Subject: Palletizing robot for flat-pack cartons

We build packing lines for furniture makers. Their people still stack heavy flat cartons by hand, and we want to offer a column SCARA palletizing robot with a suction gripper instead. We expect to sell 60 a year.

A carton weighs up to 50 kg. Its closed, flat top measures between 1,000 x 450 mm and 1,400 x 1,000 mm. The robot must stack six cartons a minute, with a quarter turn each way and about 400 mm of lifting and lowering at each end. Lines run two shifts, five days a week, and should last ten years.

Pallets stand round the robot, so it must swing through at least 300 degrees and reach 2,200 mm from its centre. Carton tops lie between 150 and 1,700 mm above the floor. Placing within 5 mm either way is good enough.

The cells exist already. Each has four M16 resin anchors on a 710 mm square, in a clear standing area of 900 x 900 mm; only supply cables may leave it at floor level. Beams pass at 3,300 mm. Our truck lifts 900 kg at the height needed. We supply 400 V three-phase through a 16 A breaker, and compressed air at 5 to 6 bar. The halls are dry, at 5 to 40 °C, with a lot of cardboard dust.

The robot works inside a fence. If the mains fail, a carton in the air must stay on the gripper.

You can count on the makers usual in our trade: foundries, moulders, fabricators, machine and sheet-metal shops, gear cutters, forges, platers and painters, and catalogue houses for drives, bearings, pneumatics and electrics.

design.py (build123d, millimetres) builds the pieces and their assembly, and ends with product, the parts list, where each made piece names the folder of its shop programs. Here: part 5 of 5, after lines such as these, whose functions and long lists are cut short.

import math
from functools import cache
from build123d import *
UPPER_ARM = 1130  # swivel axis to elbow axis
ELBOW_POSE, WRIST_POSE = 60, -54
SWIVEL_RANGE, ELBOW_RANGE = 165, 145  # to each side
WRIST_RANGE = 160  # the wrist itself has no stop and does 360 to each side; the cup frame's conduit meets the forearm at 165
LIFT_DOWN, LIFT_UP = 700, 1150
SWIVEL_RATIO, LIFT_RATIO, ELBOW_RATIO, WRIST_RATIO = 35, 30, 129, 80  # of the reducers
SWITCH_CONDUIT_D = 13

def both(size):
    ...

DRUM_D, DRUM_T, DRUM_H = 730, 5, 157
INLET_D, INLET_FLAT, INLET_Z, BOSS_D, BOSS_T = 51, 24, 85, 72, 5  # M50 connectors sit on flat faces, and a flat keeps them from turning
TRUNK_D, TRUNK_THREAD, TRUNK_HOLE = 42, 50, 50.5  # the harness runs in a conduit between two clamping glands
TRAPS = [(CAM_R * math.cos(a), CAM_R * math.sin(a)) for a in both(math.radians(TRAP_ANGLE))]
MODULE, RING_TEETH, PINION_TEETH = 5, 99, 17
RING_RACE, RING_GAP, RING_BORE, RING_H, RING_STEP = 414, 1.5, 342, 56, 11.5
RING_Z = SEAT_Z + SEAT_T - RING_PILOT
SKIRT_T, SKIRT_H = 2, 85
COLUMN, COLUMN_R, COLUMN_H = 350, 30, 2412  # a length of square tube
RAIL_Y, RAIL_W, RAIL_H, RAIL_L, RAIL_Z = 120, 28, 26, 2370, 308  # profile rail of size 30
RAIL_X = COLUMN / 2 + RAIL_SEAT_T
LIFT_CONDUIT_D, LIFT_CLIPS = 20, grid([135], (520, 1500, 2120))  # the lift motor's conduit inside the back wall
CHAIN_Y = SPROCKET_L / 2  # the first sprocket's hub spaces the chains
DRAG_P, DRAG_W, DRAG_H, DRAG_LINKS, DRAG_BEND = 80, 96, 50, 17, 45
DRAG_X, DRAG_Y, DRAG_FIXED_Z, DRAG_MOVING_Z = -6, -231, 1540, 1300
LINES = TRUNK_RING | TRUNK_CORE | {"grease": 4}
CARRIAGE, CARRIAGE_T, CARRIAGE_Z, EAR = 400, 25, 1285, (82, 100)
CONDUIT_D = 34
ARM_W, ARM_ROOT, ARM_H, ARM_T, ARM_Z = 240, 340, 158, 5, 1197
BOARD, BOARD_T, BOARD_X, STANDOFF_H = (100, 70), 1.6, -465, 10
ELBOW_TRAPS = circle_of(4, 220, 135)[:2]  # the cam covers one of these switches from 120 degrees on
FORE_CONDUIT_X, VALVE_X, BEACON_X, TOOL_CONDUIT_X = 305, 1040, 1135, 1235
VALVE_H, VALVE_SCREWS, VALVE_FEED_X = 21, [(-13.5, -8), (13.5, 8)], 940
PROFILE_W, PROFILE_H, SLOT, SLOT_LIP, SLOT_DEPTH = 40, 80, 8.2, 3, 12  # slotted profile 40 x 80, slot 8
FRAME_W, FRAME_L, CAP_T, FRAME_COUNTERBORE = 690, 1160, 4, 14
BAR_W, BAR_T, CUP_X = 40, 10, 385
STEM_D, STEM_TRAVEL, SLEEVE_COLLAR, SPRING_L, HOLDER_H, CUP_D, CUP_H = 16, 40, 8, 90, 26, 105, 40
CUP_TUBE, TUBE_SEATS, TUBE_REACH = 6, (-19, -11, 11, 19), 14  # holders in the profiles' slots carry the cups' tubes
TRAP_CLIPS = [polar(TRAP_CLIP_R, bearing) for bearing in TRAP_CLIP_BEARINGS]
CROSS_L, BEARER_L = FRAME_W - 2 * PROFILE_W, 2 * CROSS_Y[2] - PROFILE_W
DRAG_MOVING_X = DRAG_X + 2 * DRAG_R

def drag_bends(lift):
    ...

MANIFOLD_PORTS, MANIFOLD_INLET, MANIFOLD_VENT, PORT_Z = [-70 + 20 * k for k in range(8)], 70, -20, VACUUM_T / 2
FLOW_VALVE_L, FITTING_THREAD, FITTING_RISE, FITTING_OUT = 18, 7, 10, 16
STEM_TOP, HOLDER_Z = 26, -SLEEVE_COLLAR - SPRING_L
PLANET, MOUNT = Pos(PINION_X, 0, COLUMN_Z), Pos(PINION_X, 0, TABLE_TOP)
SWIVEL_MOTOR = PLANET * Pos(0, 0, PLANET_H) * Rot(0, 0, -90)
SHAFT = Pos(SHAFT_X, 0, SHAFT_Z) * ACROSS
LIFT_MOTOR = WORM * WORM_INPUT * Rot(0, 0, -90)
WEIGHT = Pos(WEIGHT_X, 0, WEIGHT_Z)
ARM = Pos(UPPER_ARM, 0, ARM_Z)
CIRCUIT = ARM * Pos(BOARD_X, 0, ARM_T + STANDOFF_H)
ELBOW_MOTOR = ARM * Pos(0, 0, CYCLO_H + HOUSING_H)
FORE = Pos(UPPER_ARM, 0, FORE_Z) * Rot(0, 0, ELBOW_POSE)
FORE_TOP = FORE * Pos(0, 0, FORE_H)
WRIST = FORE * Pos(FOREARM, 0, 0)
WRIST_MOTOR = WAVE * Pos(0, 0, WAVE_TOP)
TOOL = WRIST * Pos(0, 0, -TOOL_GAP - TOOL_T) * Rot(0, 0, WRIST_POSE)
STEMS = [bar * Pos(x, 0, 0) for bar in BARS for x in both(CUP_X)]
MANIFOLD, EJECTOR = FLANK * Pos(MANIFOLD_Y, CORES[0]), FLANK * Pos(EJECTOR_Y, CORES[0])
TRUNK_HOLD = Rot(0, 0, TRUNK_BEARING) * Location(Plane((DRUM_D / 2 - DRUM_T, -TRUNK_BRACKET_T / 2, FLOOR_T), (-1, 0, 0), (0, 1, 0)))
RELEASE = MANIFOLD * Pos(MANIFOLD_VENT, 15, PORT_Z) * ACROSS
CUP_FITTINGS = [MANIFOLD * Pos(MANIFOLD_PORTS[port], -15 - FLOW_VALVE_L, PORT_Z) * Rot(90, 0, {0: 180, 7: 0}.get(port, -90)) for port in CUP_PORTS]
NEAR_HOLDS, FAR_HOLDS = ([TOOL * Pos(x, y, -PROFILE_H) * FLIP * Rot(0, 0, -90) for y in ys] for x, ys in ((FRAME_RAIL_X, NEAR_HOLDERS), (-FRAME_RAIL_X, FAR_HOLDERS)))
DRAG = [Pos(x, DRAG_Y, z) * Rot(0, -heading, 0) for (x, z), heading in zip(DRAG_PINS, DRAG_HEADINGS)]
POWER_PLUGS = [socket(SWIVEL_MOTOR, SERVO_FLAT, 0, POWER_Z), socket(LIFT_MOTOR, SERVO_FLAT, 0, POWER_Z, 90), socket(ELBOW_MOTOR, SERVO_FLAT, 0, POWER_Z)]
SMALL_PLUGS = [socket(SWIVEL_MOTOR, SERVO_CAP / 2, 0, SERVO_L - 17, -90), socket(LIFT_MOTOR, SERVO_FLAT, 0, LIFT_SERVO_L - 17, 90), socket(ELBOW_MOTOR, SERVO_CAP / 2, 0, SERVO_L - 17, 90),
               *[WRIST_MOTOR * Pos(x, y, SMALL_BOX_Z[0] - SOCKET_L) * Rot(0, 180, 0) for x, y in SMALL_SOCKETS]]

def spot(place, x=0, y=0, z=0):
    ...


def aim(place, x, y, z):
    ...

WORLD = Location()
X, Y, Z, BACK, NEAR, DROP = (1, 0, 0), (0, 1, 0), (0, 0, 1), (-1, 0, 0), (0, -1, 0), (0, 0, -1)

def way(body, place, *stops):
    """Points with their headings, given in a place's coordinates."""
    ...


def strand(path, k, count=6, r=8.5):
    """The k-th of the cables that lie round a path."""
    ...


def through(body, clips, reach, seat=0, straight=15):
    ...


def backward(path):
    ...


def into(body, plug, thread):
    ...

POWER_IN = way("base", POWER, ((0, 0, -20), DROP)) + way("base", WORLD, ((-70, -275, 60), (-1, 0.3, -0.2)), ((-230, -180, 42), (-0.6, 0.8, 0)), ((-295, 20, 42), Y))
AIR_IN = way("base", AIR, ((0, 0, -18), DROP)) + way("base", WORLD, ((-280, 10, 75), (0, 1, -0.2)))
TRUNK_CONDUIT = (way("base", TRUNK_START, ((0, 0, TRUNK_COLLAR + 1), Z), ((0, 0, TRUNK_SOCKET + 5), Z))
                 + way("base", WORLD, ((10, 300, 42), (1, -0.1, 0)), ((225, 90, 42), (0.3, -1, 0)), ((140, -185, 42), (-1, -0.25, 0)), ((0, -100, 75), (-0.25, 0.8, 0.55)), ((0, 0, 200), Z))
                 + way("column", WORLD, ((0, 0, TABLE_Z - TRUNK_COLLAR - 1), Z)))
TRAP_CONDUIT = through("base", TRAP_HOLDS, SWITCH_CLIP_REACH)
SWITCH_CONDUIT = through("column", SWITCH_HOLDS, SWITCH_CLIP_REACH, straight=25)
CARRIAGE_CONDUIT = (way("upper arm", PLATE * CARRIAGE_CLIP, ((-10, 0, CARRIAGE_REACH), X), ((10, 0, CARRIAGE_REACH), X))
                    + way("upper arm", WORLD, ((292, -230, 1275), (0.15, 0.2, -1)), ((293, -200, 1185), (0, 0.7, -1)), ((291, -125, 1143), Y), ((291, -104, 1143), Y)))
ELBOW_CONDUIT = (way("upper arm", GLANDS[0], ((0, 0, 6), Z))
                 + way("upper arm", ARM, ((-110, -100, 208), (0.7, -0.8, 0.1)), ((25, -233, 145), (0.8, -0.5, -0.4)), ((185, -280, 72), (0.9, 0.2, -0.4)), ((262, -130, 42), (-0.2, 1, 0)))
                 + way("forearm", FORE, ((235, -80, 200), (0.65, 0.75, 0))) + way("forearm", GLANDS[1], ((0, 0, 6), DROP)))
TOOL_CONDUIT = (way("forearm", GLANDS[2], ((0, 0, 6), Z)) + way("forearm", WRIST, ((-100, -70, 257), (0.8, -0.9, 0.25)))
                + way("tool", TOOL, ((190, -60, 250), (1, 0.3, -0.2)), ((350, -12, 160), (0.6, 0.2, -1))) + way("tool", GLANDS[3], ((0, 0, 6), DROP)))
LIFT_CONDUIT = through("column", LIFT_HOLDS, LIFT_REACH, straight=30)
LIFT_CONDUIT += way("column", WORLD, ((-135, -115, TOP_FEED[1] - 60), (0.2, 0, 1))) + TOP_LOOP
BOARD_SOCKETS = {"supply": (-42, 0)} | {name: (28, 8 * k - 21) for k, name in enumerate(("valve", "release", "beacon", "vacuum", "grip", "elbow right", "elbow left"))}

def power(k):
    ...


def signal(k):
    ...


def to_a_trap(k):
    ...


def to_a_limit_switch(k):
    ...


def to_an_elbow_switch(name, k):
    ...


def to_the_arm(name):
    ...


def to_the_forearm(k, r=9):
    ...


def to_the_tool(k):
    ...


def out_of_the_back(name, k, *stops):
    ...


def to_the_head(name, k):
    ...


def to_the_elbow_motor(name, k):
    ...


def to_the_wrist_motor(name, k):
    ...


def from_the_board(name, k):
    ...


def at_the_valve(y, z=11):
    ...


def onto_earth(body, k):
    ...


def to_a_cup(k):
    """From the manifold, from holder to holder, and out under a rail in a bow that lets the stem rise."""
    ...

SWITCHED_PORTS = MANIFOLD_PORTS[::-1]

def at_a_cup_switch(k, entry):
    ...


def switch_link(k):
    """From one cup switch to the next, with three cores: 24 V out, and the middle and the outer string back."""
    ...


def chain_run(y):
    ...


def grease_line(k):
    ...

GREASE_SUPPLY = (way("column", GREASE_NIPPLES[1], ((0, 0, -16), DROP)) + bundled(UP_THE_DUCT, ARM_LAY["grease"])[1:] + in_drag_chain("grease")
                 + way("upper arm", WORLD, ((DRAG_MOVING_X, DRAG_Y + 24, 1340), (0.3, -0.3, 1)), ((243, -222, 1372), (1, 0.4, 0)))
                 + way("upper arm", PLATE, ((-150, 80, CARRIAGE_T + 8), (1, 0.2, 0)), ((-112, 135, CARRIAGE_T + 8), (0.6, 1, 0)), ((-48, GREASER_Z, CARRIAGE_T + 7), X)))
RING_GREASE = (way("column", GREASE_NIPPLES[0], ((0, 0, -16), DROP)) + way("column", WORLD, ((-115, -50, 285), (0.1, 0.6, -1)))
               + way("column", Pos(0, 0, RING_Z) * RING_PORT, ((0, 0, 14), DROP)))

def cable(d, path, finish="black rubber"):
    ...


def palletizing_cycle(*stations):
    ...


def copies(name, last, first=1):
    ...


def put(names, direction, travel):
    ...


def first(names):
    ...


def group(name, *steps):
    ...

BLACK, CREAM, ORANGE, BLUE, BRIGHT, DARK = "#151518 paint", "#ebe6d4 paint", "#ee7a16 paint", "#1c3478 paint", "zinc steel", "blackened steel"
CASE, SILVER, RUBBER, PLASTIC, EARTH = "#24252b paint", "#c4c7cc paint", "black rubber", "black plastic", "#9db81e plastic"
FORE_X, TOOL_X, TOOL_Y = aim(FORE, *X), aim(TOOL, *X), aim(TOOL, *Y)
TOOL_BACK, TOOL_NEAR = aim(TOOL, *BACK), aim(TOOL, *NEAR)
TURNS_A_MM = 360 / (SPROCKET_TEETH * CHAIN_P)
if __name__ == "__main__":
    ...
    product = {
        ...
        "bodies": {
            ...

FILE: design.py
            "tool": ["Wrist output-1", "Tool plate-1", *copies("Flange screw", 8), *copies("Tool screw", 8), *copies("Frame rail", 2), *copies("Cross member", 2), *copies("Frame screw", 24),
                     *copies("Middle member", 2), *copies("Plate bearer", 2), "Dowel-3", *copies("Flow valve", 8), *copies("Cup switch", 8), *copies("Tube holder", 14),
                     *copies("End cap", 4), *copies("Slot nut", 30), *copies("Cup bar", 4), *copies("Bar screw", 16), "Conduit bracket-1", *copies("Bracket screw", 2), "Conduit gland-4",
                     "Gland nut-4", "Manifold-1", "Release valve-1", "Ejector-1", *copies("Vacuum screw", 4), *copies("Stem sleeve", 8), *copies("Stem nut", 8), *copies("Stem spring", 8)],
            **{f"cup {k}": [f"Stem rod-{k}", f"Suction cup-{k}"] for k in range(1, 9)},
            **{f"drag link {k}": [f"Drag link-{k}"] for k in range(1, DRAG_LINKS + 1)},
        },
        "joins": [
            # MAG fillet welds; seats and threads near them are cut afterwards
            *[[a, b, "weld"] for a, others in {
                "Drum-1": ["Floor plate-1", "Bearing seat-1", "Connector boss-1", "Harness bracket-1", *copies("Base gusset", 4)],
                "Floor plate-1": ["Harness tray-1", *copies("Base gusset", 4)],
                "Hatch frame-1": ["Floor plate-1", "Drum-1", "Bearing seat-1"],
                "Column-1": ["Column foot-1", "Column cap-1", *copies("Head lug", 2), *copies("Rail seat", 2)],
                "Bearing seat-1": ["Stop lug-1"],
                "Turntable-1": ["Stop lug-2", *copies("Swivel cam", 2)],
                "Elbow seat-1": ["Elbow lug-1"],
                "Elbow cam-1": ["Hub disc-1", "Hub ring-1", "Forearm top-1"],
                "Cover top-1": ["Cover skirt-1"],
                "Duct-1": ["Duct back-1", "Duct saddle-1", *copies("Weld nut", 2)],
                "Carriage plate-1": ["Arm wall-1", "Arm floor-1", "Arm deck-1", "Chain anchor-1", *copies("Arm gusset", 2), *copies("Stop lug", 4, 3)],
                "Arm wall-1": ["Arm floor-1", "Elbow seat-1", "Arm deck-1", "Root rib-1", "Nose rib-1"],
                "Arm floor-1": ["Elbow seat-1", *copies("Arm gusset", 2)],
                "Seat rib-1": ["Elbow seat-1", "Arm wall-1", "Arm deck-1"],
                "Hub ring-1": ["Hub disc-1", "Hub floor-1", "Forearm wall-1", "Forearm bottom-1", "Forearm top-1"],
                "Forearm wall-1": ["Forearm bottom-1", "Forearm top-1", "Forearm rib-1", "Wrist seat-1"],
                "Forearm bottom-1": ["Wrist seat-1"]}.items() for b in others],
            *[[f"End cap-{k + 1}", f"Frame rail-{2 - k % 2}", "press"] for k in range(4)],
            *[[f"Tube holder-{k + 1}", profile, "snap"] for k, profile in enumerate(3 * ["Cross member-1"] + 3 * ["Middle member-1"] + 4 * ["Frame rail-1"] + 4 * ["Frame rail-2"])],
            ["Pinion-1", "Swivel output-1", "press"],  # slid on at 170 C, and held against the collar by its screw while it cools
            *[[dowel, "Turntable-1", "press"] for dowel in copies("Base dowel", 3)],
            *[[dowel, seat, "press"] for dowel, seat in zip(copies("Dowel", 3), ("Elbow seat-1", "Hub disc-1", "Tool plate-1"))],
        ],
        "joints": [
            {"name": "swivel", "type": "hinge", "on": "base", "moves": "column", "at": [0, 0, RING_Z + RING_H / 2], "axis": Z, "range": both(SWIVEL_RANGE)},
            {"name": "lift", "type": "slide", "on": "column", "moves": "upper arm", "at": [RAIL_X + RAIL_H, 0, CARRIAGE_Z], "axis": Z, "range": [-LIFT_DOWN, LIFT_UP]},
            # Near the end of the elbow's fold the controller turns the cup frame clear of column and duct
            {"name": "elbow", "type": "hinge", "on": "upper arm", "moves": "forearm", "at": spot(ARM), "axis": Z, "range": [-ELBOW_RANGE - ELBOW_POSE, ELBOW_RANGE - ELBOW_POSE]},
            {"name": "wrist", "type": "hinge", "on": "forearm", "moves": "tool", "at": spot(WRIST), "axis": Z, "range": [-WRIST_RANGE - WRIST_POSE, WRIST_RANGE - WRIST_POSE]},
            {"name": "pinion", "type": "hinge", "on": "column", "moves": "pinion", "at": spot(PLANET), "axis": Z},
            {"name": "swivel rotor", "type": "hinge", "on": "column", "moves": "swivel rotor", "at": spot(SWIVEL_MOTOR), "axis": Z},
            {"name": "lift shaft", "type": "hinge", "on": "column", "moves": "lift shaft", "at": spot(SHAFT), "axis": NEAR},
            {"name": "lift rotor", "type": "hinge", "on": "column", "moves": "lift rotor", "at": spot(LIFT_MOTOR), "axis": X},
            {"name": "counterweight", "type": "slide", "on": "column", "moves": "counterweight", "at": spot(WEIGHT), "axis": Z, "range": [-LIFT_UP, LIFT_DOWN]},
            {"name": "elbow rotor", "type": "hinge", "on": "upper arm", "moves": "elbow rotor", "at": spot(ELBOW_MOTOR), "axis": Z},
            {"name": "wrist rotor", "type": "hinge", "on": "forearm", "moves": "wrist rotor", "at": spot(WRIST_MOTOR), "axis": Z},
            *[{"name": f"cup {k + 1}", "type": "slide", "on": "tool", "moves": f"cup {k + 1}", "at": spot(p), "axis": Z, "range": [0, STEM_TRAVEL]} for k, p in enumerate(STEMS)],
            *[{"name": f"drag link {k + 1}", "type": "hinge", "on": f"drag link {k}" if k else "column", "moves": f"drag link {k + 1}", "at": spot(DRAG[k]), "axis": NEAR,
               "range": [round(-3 - bend, 1), round(DRAG_BEND + 3 - bend, 1)], "limp": True} for k, bend in enumerate(drag_bends(0))],
        ],
        "loops": [{"between": [f"drag link {DRAG_LINKS}", "upper arm"], "at": [DRAG_MOVING_X, DRAG_Y, DRAG_MOVING_Z], "axis": NEAR}],
        "stops": [{"joint": f"cup {k}", "at": end, "between": [f"Stem rod-{k}", f"Stem sleeve-{k}"]} for k in range(1, 9) for end in (0, STEM_TRAVEL)],
        "springs": [{"copy": f"Stem spring-{k + 1}", "from": ["tool", spot(p, z=-SLEEVE_COLLAR)], "to": [f"cup {k + 1}", spot(p, z=HOLDER_Z)]} for k, p in enumerate(STEMS)],

        "couples": [
            {"follows": "pinion", "drive": "swivel", "ratio": RING_TEETH / PINION_TEETH, "between": ["Pinion-1", "Slewing outer ring-1"]},
            {"follows": "swivel rotor", "drive": "pinion", "ratio": SWIVEL_RATIO, "between": ["Swivel input-1", "Swivel output-1"], "unit": True},
            {"follows": "lift shaft", "drive": "lift", "ratio": TURNS_A_MM, "cable": True},  # by roller chains on sprockets
            {"follows": "counterweight", "drive": "lift", "ratio": -1, "cable": True},  # by the same chains
            {"follows": "lift rotor", "drive": "lift shaft", "ratio": LIFT_RATIO, "between": ["Worm-1", "Worm wheel-1"], "unit": True},
            {"follows": "elbow rotor", "drive": "elbow", "ratio": ELBOW_RATIO, "between": ["Elbow input-1", "Elbow output-1"], "unit": True},
            {"follows": "wrist rotor", "drive": "wrist", "ratio": -WRIST_RATIO, "between": ["Wave generator-1", "Wrist output-1"], "unit": True},
        ],
        "drives": [
            {"joint": "swivel", "by": ["Servo-1", "Servo rotor-1"], "rated": 880, "peak": 2500, "speed": 88, "brake": True},  # 4.8 N m x 35 x 99/17 at 90%
            # 8.6 N m x 30 at 81%, on a radius of 97; the loaded arm, less its counterweight, asks 140 N m of the gearbox at rest and 190 at a start
            {"joint": "lift", "by": ["Lift servo-1", "Lift rotor-1"], "rated": 2150, "peak": 4300, "speed": 600, "brake": True},
            {"joint": "elbow", "by": ["Servo-2", "Servo rotor-2"], "rated": 490, "peak": 1480, "speed": 120, "brake": True},  # 4.8 and 14.4 N m x 129 at 80%
            {"joint": "wrist", "by": ["Wrist servo-1", "Wrist rotor-1"], "rated": 118, "peak": 300, "speed": 200, "brake": True},  # the reducer's ratings
        ],
        "tools": [{"on": "Tool plate-1", "at": spot(TOOL, z=HOLDER_Z - HOLDER_H - CUP_H - PROFILE_H - BAR_T), "payload_kg": 50}],
        "carries": [{"on": copies("Stem rod", 8), "newtons": 490}],
        # The robot works inside a fence. Its cabinet stands apart: 400 V three-phase behind a 16 A breaker, four servo drives that watch each
        # motor's current and heat, a 24 V 10 A supply, and a two-channel safety controller. Stop buttons and gate make a stop of category 1:
        # the drives brake all axes at peak torque or, with a load, at the cups' limits (the loaded swivel within 20 degrees, and 0.5 s on eight cups
        # or 0.8 s on four), then the four brakes fall and the torque is cut.
        # If the mains fail, a buffer feeds the same stop: 1 kJ on the drives' common DC link, and 24 V 10 A for 2 s.
        # Without that too the brakes fall at once, and contactors short the motors through resistors.
        #   base connector, 25 pins: four motors with earth and brake, and earth; signal connector, 50 pins: encoders, switches, 24 V; air inlet: 5 bar
        #   earth 2.5 mm2: to a screw of its own on base, column, upper arm and forearm, and in each motor's cable
        #   drive 1, 400 V 4 A (12 peak), brake 24 V 0.8 A: swivel motor with brake, and encoder, two cables out of the column's back
        #   drive 2, 400 V 5 A (15 peak), brake 24 V 0.9 A: lift motor with brake, and encoder, two cables in the conduit up the column
        #   drive 3, 400 V 4 A (12 peak), brake 24 V 0.8 A: elbow motor with brake, and encoder, two cables through duct, drag chain and upper arm
        #   drive 4, 400 V 2 A (6 peak), brake 24 V 0.4 A: wrist motor with brake, and encoder, two cables on through the elbow conduit and the forearm
        #   24 V safety inputs, a three-core cable each: two swivel switches, two limit switches and two elbow switches. Each is covered from the start of
        #     its slow zone to the end of the buffer's stroke. There the swivel may do 30 deg/s, the elbow 20 deg/s and the lift 150 mm/s, which the buffers take
        #     (100, 11 and 8 J); at more the brakes fall, and from full speed stop them within 33 degrees, 24 degrees and 60 mm, short of the buffers
        #   the lift stops if its torque falls by 500 N on the way down, so a frame that lands on a stack can't slacken the chains
        #   24 V 1 A: one ten-core cable to the junction board (fused), and from it to valve, release valve and beacon (outputs), and to the ejector's
        #     vacuum switch, the cup switches and the elbow switches (inputs)
        #   0 V is earthed in the cabinet, and the outputs switch +24 V and trip at 0.5 A (IEC 60204-1, 9.4.3): a core that touches 0 V or the frame can't work a coil
        #   every cup has a switch on its side of the flow valve; the middle four lie in series on one input, the outer four on another, in one three-core cable.
        #     The arm lifts only when the middle string is made, and stops gently if a made string opens; both must open at each release.
        #     With both made, the controller holds the load to 10.5 m/s2 sideways, which is a full swivel. With the middle string alone it holds it to
        #     2.5 m/s2, and to a speed from which it stops as above (44 deg/s at full reach). The loaded lift is held to 1.5 m/s2
        #   air: tube 8 to the valve, on to the ejector; vacuum from there to the manifold, and through a flow valve and tube 6 to each cup
        #   without power the valve stays open and the release valve shut, so the ejector goes on holding; to set the load down, both are switched on
        #   grease: one nipple on the column's back feeds the slewing ring, the other the runner blocks
        "cables": [
            *[cable(12, chain_run(y), DARK) for y in both(CHAIN_Y)],
            cable(42, way("base", WORLD, ((0, -DRUM_D / 2 - BOSS_T - 10, INLET_Z), NEAR), ((0, -DRUM_D / 2 - BOSS_T - 30, INLET_Z), NEAR), ((-12, -470, INLET_Z - 22), (-0.2, -1, -0.5)))),  # to the cabinet
            *[cable(CONDUIT_D, path, PLASTIC) for path in (CARRIAGE_CONDUIT, ELBOW_CONDUIT, TOOL_CONDUIT)],
            cable(LIFT_CONDUIT_D, LIFT_CONDUIT, PLASTIC),
            cable(TRUNK_D, TRUNK_CONDUIT, PLASTIC),
            *[cable(SWITCH_CONDUIT_D, path, PLASTIC) for path in (TRAP_CONDUIT, SWITCH_CONDUIT)],
            *[cable(LINES[name], path) for name, path in {
                "swivel motor": power(0) + out_of_the_back("swivel motor", 0, ((-245, 112, 420), (-1, 0, 0.9))) + into("column", POWER_PLUGS[0], 22),
                "swivel encoder": signal(0) + out_of_the_back("swivel encoder", 1, ((-225, 100, 490), Z)) + into("column", SMALL_PLUGS[0], 12),
                "lower switch": signal(1) + to_a_limit_switch(0),
                "upper switch": signal(2) + to_a_limit_switch(1),
                "lift motor": power(1) + to_the_head("lift motor", 0) + into("column", POWER_PLUGS[1], 22),
                "lift encoder": signal(3) + to_the_head("lift encoder", 1) + into("column", SMALL_PLUGS[1], 12),
                "elbow motor": power(2) + to_the_elbow_motor("elbow motor", 0) + into("upper arm", POWER_PLUGS[2], 22),
                "elbow encoder": signal(4) + to_the_elbow_motor("elbow encoder", 1) + way("upper arm", ELBOW_MOTOR, ((-112, -12, 55), (0.2, -0.4, 1)), ((-82, -54, 116), (1, -0.3, 0.8)))
                + into("upper arm", SMALL_PLUGS[2], 12),
                "wrist motor": power(3) + to_the_wrist_motor("wrist motor", 0),
                "wrist encoder": signal(5) + to_the_wrist_motor("wrist encoder", 1),
                "supply": signal(6) + to_the_arm("supply") + way("upper arm", CIRCUIT, ((*BOARD_SOCKETS["supply"], BOARD_T), DROP))}.items()],
            *[cable(4, to_a_trap(k)) for k in range(2)],
            *[cable(4, to_an_elbow_switch(name, k)) for k, name in enumerate(("elbow left", "elbow right"))],
            cable(4, from_the_board("valve", 2) + at_the_valve(0, 17)),
            cable(4, from_the_board("beacon", 3) + way("forearm", FORE_TOP, ((BEACON_X - 30, 0, -50), X), ((BEACON_X, 0, -12), Z), ((BEACON_X, 0, 20), Z))),
            cable(4, from_the_board("vacuum", 4) + to_the_tool(0) + way("tool", TOOL, ((372, 50, -92), (-0.3, 1, 0.4)), ((356, 145, -40), Y)) + way("tool", EJECTOR, ((-22, 0, 28), (1, -0.3, 0.2)))),
            cable(4, from_the_board("release", 6) + to_the_tool(2) + way("tool", TOOL, ((370, -50, -92), (-0.3, -1, 0.4)), ((357, -145, -60), (0, -1, 0.6)))
                  + way("tool", RELEASE, ((60, 8, 62), BACK), ((0, 0, 42), DROP))),
            cable(4, from_the_board("grip", 7) + to_the_tool(3) + way("tool", TOOL, ((362, -50, -104), (-0.4, -1, 0)))
                  + backward(through("tool", NEAR_HOLDS[:1], TUBE_REACH, TUBE_SEATS[3], 8)) + way("tool", TOOL, ((360, -228, -120), (1, -0.3, -0.4)), ((382, -245, -127), NEAR)) + at_a_cup_switch(0, 1)),
            *[cable(3, switch_link(k)) for k in range(len(SWITCHED_PORTS) - 1)],
            cable(4, strand(POWER_IN, 0.5, 5, 17) + way("base", TRUNK_HOLD, ((85, 80, 45), (0, 0.3, -1))) + onto_earth("base", 0), EARTH),
            cable(LINES["column earth"], power(4) + out_of_the_back("column earth", 2, ((-212, 120, 372), DROP)) + onto_earth("column", 1)[1:], EARTH),
            cable(LINES["arm earth"], POWER_IN + to_the_arm("arm earth") + way("upper arm", ARM, ((-555, 50, 60), (0, 1, -1))) + onto_earth("upper arm", 2), EARTH),
            cable(4, backward(onto_earth("upper arm", 2)) + way("upper arm", ARM, ((-570, 40, 55), X)) + to_the_forearm(0, 0)
                  + way("forearm", FORE_TOP, ((VALVE_FEED_X - 7, 0, -14), Z), ((VALVE_FEED_X - 7, 0, 4), Z)) + onto_earth("forearm", 3), EARTH),
            cable(LINES["air"], AIR_IN + to_the_arm("air") + to_the_forearm(5) + at_the_valve(-6.5), "clear"),
            cable(8, backward(at_the_valve(6.5)[1:]) + to_the_tool(1) + way("tool", TOOL, ((374, 45, -100), (-0.3, 1, 0)), ((355, 125, -68), Y))
                  + way("tool", EJECTOR, ((-62, -8, PORT_Z), X)), "clear"),
            cable(8, way("tool", EJECTOR, ((-62, 8, PORT_Z), BACK)) + way("tool", TOOL, ((362, 130, -28), (0.4, -1, 0.3)), ((422, 0, -15), NEAR), ((385, -170, -5), (-0.5, -1, 0)))
                  + way("tool", MANIFOLD, ((88, 52, 14), (-1, -0.4, -0.2)), ((MANIFOLD_INLET, 25, PORT_Z), NEAR)), "clear"),
            *[cable(CUP_TUBE, to_a_cup(k), "clear") for k in range(8)],
            *[cable(LINES["grease"], path, "clear") for path in (RING_GREASE, GREASE_SUPPLY, *map(grease_line, range(4)))],
        ],
        "order": [
            first("Floor plate-1"), put("Harness tray-1", Z, 30), put("Drum-1", Z, 30), put("Hatch frame-1", BACK, 70), put("Connector boss-1", NEAR, 40),
            put([*copies("Base gusset", 4), "Harness bracket-1"], Z, 160), put("Bearing seat-1", Z, 30),
            put("Stop lug-1", Z, 30),
            *[{"put": [name], "path": [aim(TRUNK_HOLD, 0, 0, out), aim(TRUNK_HOLD, 300, 0, 0), [0, 0, 200]]}
              for name, out in (("Earth terminal-1", 15), ("Earth screw-1", 15), ("Harness gland-1", -35), ("Connector nut-3", 35))],
            put("Base connector-1", NEAR, 40), {"put": ["Connector nut-1"], "path": [[0, DRUM_D / 2 - 10, 0], [0, 0, 200]]},
            *[{"put": [name], "path": [[0, 0, -25], [-x, -y, 0], [0, 0, 100]]} for name, (x, y) in zip(copies("Swivel switch", 2) + copies("Switch clip", 3), TRAPS + TRAP_CLIPS)],
            put(copies("Anchor stud", 4), Z, 60), put(copies("Anchor washer", 4), Z, 40), put(copies("Anchor nut", 4), Z, 40),
            group("turntable",
                  first("Turntable-1"), put(["Stop lug-2", *copies("Swivel cam", 2)], DROP, 30), put("Swivel buffer-1", NEAR, 20), put("Swivel buffer-2", Y, 20),
                  put([*copies("Base dowel", 3), *copies("Tube pad", 2)], Z, 30), put("Harness gland-2", DROP, 40), put("Connector nut-4", Z, 20),
                  put(["Slewing outer ring-1", "Slewing inner ring-1"], DROP, 70), put(copies("Inner ring screw", 24), DROP, 70)),
            put("@turntable", Z, 60), put(copies("Outer ring screw", 20), Z, 100),
            group("panel", first("Connector panel-1"), put(["Signal connector-1", "Air inlet-1"], BACK, 30), put("Connector nut-2", X, 30)),
            put("@panel", BACK, 40), put(copies("Panel screw", 6), BACK, 20),
            group("swivel drive",
                  first(["Swivel reducer-1", "Swivel output-1", "Swivel input-1"]), put("Pinion-1", DROP, 80), put("Pinion washer-1", DROP, 20), put("Pinion screw-1", DROP, 50),
                  put("Reducer plate-1", DROP, 100), put(copies("Reducer screw", 4), DROP, 100)),
            put("@swivel drive", Z, 100), put(copies("Mount screw", 4), Z, 220),  # the backlash is set here, and later again through the cover's window
            group("column",
                  first("Column foot-1"), put("Column-1", Z, 30), put(copies("Rail seat", 2), X, 30), put(copies("Head lug", 2), Z, 110), put("Column cap-1", Z, 20),
                  *[{"put": [name], "path": [[200, 0, 0], [0, 100, 0], [0, 0, COLUMN_H]]} for name in copies("Riser clip", 3)]),
            put("@column", Z, 200), put(copies("Foot screw", 12), Z, COLUMN_H + 50),
            group("cover", first("Cover top-1"), put("Cover skirt-1", DROP, 20)), put("@cover", Z, COLUMN_H + SKIRT_H + 20), put(copies("Cover screw", 6), Z, 20),
            put(copies("Rail", 2), X, 30), put(copies("Rail screw", 60), X, 50), put(["Earth terminal-2", *copies("Grease nipple", 2)], BACK, 20), put("Earth screw-2", BACK, 20),
            put(["Servo-1", "Servo rotor-1"], Z, 70), put(copies("Servo screw", 4), Z, 140), put(["Power plug-1", "Small plug-1"], Y, 30),
            put(["Eye bolt-1", *copies("Grommet", 2), *copies("Duct clip", 3)], NEAR, 40), put(["Eye bolt-2", "Switch grommet-1", *copies("Switch clip", 9, 4)], Y, 40), put("Grommet-3", BACK, 15),
            *[group(f"block {k}", first(f"Runner block-{k}"), put(f"Grease elbow-{k}", Z, 15)) for k in range(1, 5)], *[put(f"@block {k}", Z, 1620) for k in range(1, 5)],
            put(copies("Guide tube", 2), Z, COLUMN_H + 50),
            group("counterweight",
                  first("Weight block-1"), put(copies("Guide bush", 2), DROP, 30), put(copies("Bush screw", 4), DROP, 20), put(copies("Guide bush", 4, 3), Z, 30), put(copies("Bush screw", 8, 5), Z, 20),
                  put(["Weight anchor-1", *copies("Weight buffer", 2)], Z, 30), put(copies("Anchor screw", 2), Z, 80)),
            put("@counterweight", Z, 1100), put(copies("Limit switch", 2), Y, 50),
            group("lift drive",
                  first(["Worm gearbox-1", "Worm cap-1", "Worm wheel-1", "Worm-1"]),
                  group("cross shaft", first("Lift shaft-1"), put(["Gearbox key-1", "Sprocket key-1"], X, 20)), put("@cross shaft", Y, 140),
                  put("Sprocket-1", Y, 200), put("Sprocket-2", Y, 170), put("Shaft spacer-1", Y, 150), put(["Pillow block-1", "Pillow ring-1"], Y, 60),
                  put("End washer-1", NEAR, 20), put("End screw-1", NEAR, 40), put("End washer-2", Y, 20), put("End screw-2", Y, 40)),
            group("head",
                  first("Head plate-1"), put("Bearing riser-1", Z, 30), put("@lift drive", Z, 40),
                  put(copies("Gearbox screw", 4), DROP, 40), put(copies("Pillow washer", 2), Z, 80), put(copies("Pillow screw", 2), Z, 100), put("Chain keeper-1", BACK, 160), put(copies("Keeper screw", 2), DROP, 50)),
            put("@head", Z, 50), put(copies("Head screw", 4), Z, 50),
            put(["Lift servo-1", "Lift rotor-1"], BACK, 70), put(copies("Servo screw", 8, 5), BACK, 190), put(["Power plug-2", "Small plug-2"], Y, 30),
            group("upper arm",
                  first("Carriage plate-1"), put("Arm floor-1", X, 30), put("Elbow seat-1", X, 30), put("Arm wall-1", Z, 170), put(["Root rib-1", "Nose rib-1", "Seat rib-1"], Z, 170), put("Arm deck-1", Z, 30),
                  put([*copies("Arm gusset", 2), "Elbow lug-1"], DROP, 30), put(copies("Stop lug", 4, 3), BACK, 20), put("Chain anchor-1", Z, 60), put(copies("Stop buffer", 2), Z, 20), put("Arm grommet-1", DROP, 15),
                  put(["Gusset grommet-1", "Conduit clip-1", "Stop buffer-3"], NEAR, 20), put("Stop buffer-4", Y, 20), put("Dowel-1", DROP, 20),
                  *[{"put": [f"Elbow switch-{k + 1}"], "path": [[0, 0, 30], [-x, -y, 0], [0, 0, ARM_H]]} for k, (x, y) in enumerate(ELBOW_TRAPS)],
                  put("Earth terminal-3", Z, 170), put("Earth screw-3", Z, 170),
                  put("Grease distributor-1", X, 20), put(copies("Distributor screw", 2), X, 40),
                  group("moving end", first("Drag moving end-1"), put("Moving strain relief-1", X, 50), put(copies("Drag screw", 10, 9), X, 60), put(copies("Drag nut", 6, 5), BACK, 20)),
                  put("@moving end", BACK, 30), put(copies("Drag screw", 8, 5), BACK, 60),
                  put(copies("Standoff", 4), Z, 170), put("Junction board-1", Z, 170), put(copies("Board screw", 4), Z, 170)),
            put("@upper arm", X, 80), put(copies("Block screw", 16), X, UPPER_ARM),
            {"put": copies("Lift chain", 2), "in_place": "threaded"},  # with the arm propped and the weight parked
            *[{"put": [f"Chain pin-{k + 1}"], "path": [[0, side * 30, 0], [60, 0, 0]]} for k, side in enumerate(both(1))], put(copies("Pin lock", 2), X, 60),
            *[{"put": [f"Chain pin-{k + 3}"], "path": [[0, side * 30, 0], [0, 0, 30], [-260, 0, 0]]} for k, side in enumerate(both(1))], put(copies("Pin lock", 4, 3), BACK, 260),
            put("Column door-1", BACK, 20), put(copies("Door screw", 10), BACK, 20),
            put(["Elbow reducer-1", "Elbow output-1", "Elbow input-1"], DROP, 160), put(copies("Elbow case screw", 16), DROP, 50), put("Coupling-1", Z, 80),
            put("Elbow housing-1", Z, 160), put(copies("Housing screw", 4), Z, 180),
            group("lid", first("Arm lid-1"), put(["Conduit gland-1", "Lid grommet-1"], Z, 20), put("Gland nut-1", DROP, 20)), put("@lid", Z, 60), put(copies("Lid screw", 10), Z, 20),
            put(["Servo-2", "Servo rotor-2"], Z, 70), put(copies("Servo screw", 12, 9), Z, 140), put(["Power plug-3", "Small plug-3"], BACK, 30),
            group("duct", first("Duct-1"), put(copies("Weld nut", 2), Y, 120), put("Duct back-1", BACK, 20), put("Duct saddle-1", Z, 20)),
            put("@duct", NEAR, 80), put(copies("Duct screw", 10), NEAR, 120), put("Drag fixed end-1", X, 30), put("Fixed strain relief-1", X, 50), put(copies("Drag screw", 4), X, 60),
            {"put": copies("Drag nut", 4), "path": [[-55, 0, 0], [0, 0, 130]]},
            *[{"put": [name], "in_place": "opened"} for name in copies("Drag link", DRAG_LINKS)],  # each link snaps over the pins of the last
            put("Duct hood-1", NEAR, 120), put(copies("Hood screw", 2), NEAR, 20),
            group("forearm",
                  first("Hub ring-1"), put("Hub disc-1", Z, 30), put("Hub floor-1", DROP, 30), put("Forearm wall-1", FORE_X, 30), put("Forearm bottom-1", DROP, 20), put("Wrist seat-1", DROP, 30),
                  put("Forearm rib-1", Z, 120), put("Forearm top-1", Z, 20), put("Elbow cam-1", Z, 20),
                  put(["Wrist reducer-1", "Wrist output-1", "Wave generator-1"], Z, 140), put("Wrist adapter-1", Z, 90), put(copies("Wrist case screw", 8), Z, 130),
                  put(["Wrist servo-1", "Wrist rotor-1"], Z, 80), put(copies("Wrist servo screw", 4), Z, 170),
                  {"put": copies("Small plug", 5, 4), "path": [[0, 0, -10], aim(FORE, -100, 0, 0), [0, 0, -130]]},  # through the hand hole
                  put([*copies("Conduit gland", 3, 2), "Valve grommet-1", "Valve-1"], Z, 30), put(copies("Valve screw", 2), Z, 40), put(["Beacon base-1", "Beacon lens-1"], Z, 30),
                  put(["Earth terminal-4", "Dowel-2"], Z, 20), put("Earth screw-4", Z, 20),
                  put(copies("Gland nut", 3, 2), DROP, 130), put(copies("Hand cover", 2), DROP, 20), put(copies("Hand cover screw", 8), DROP, 20)),
            put("@forearm", DROP, 30), put(copies("Hub screw", 8), DROP, 140), put("Hub cover-1", DROP, 20), put(copies("Hub cover screw", 6), DROP, 20),
            group("cup frame",
                  first([*copies("Cross member", 2), *copies("Middle member", 2)]),
                  *[group(f"bearer {k}", first(f"Plate bearer-{k}"), put(f"Slot nut-{28 + k}", TOOL_Y, BEARER_L)) for k in (1, 2)], put("@bearer 1", Z, 90), put("@bearer 2", Z, 90),
                  put(copies("Frame screw", 20, 17), TOOL_NEAR, 70), put(copies("Frame screw", 24, 21), TOOL_Y, 70),
                  put(copies("Slot nut", 14), TOOL_X, 550), put("Frame rail-1", TOOL_X, 30), put("Frame rail-2", TOOL_BACK, 30),
                  put(copies("Slot nut", 28, 15), TOOL_Y, FRAME_L + 20), put(copies("Frame screw", 8), TOOL_X, 70), put(copies("Frame screw", 16, 9), TOOL_BACK, 70),
                  put(copies("End cap", 2), TOOL_NEAR, 20), put(copies("End cap", 4, 3), TOOL_Y, 20),
                  put("Tool plate-1", Z, 20), put([*copies("Tool screw", 8), "Dowel-3"], Z, 30), put(copies("Cup bar", 4), DROP, 20), put(copies("Bar screw", 16), DROP, 30),
                  group("manifold", first("Manifold-1"), put("Release valve-1", Z, 20), put(copies("Flow valve", 8), DROP, 20),
                        put(copies("Cup switch", 8), DROP, 20)), put("@manifold", TOOL_X, 20),
                  put(copies("Tube holder", 3), TOOL_Y, 20), put(copies("Tube holder", 6, 4), TOOL_NEAR, 20), put(copies("Tube holder", 14, 7), DROP, 20),
                  put(["Conduit bracket-1", "Ejector-1"], TOOL_X, 20), put([*copies("Bracket screw", 2), *copies("Vacuum screw", 4)], TOOL_X, 100),
                  put("Conduit gland-4", Z, 20), put("Gland nut-4", DROP, 20),
                  *[put([f"Stem sleeve-{k}", f"Stem rod-{k}", f"Stem spring-{k}"], DROP, 50) for k in range(1, 9)], put(copies("Stem nut", 8), Z, 40), put(copies("Suction cup", 8), DROP, 20)),
            put("@cup frame", DROP, 30), put(copies("Flange screw", 8), DROP, 110),
        ],
        "show": palletizing_cycle((0, -400, 0, 0, 1.1), (0, -400, 0, 0, 0.2), (-15, 320, -5, 10, 1.4), (-75, 400, -50, 210, 1.6), (-75, -560, -50, 210, 1.7), (-75, -560, -50, 210, 0.2),
                                  (-65, 0, -40, 190, 1.1), (0, 0, 0, 0, 1.5)),
        "stands": False,
        "mounted": ["Floor plate-1", *copies("Anchor stud", 4)],
        "spec": {"grams": 690000, "size": [None, None, 2925], "volts": 400, "watts": 5550,
                 # Both flows are of vacuum, 0.6 bar below the air
                 "flows": [{"of": "air", "bar": 0.6, "in": spot(CUP_FITTINGS[1], FITTING_OUT - 2, 0, FITTING_RISE), "out": spot(MANIFOLD, MANIFOLD_INLET, 23, PORT_Z), "bore": 3},
                           {"of": "air", "bar": 0.6, "in": spot(STEMS[0], z=HOLDER_Z - HOLDER_H - 7), "out": spot(STEMS[0], z=STEM_TOP + 8), "bore": 4}]},
    }
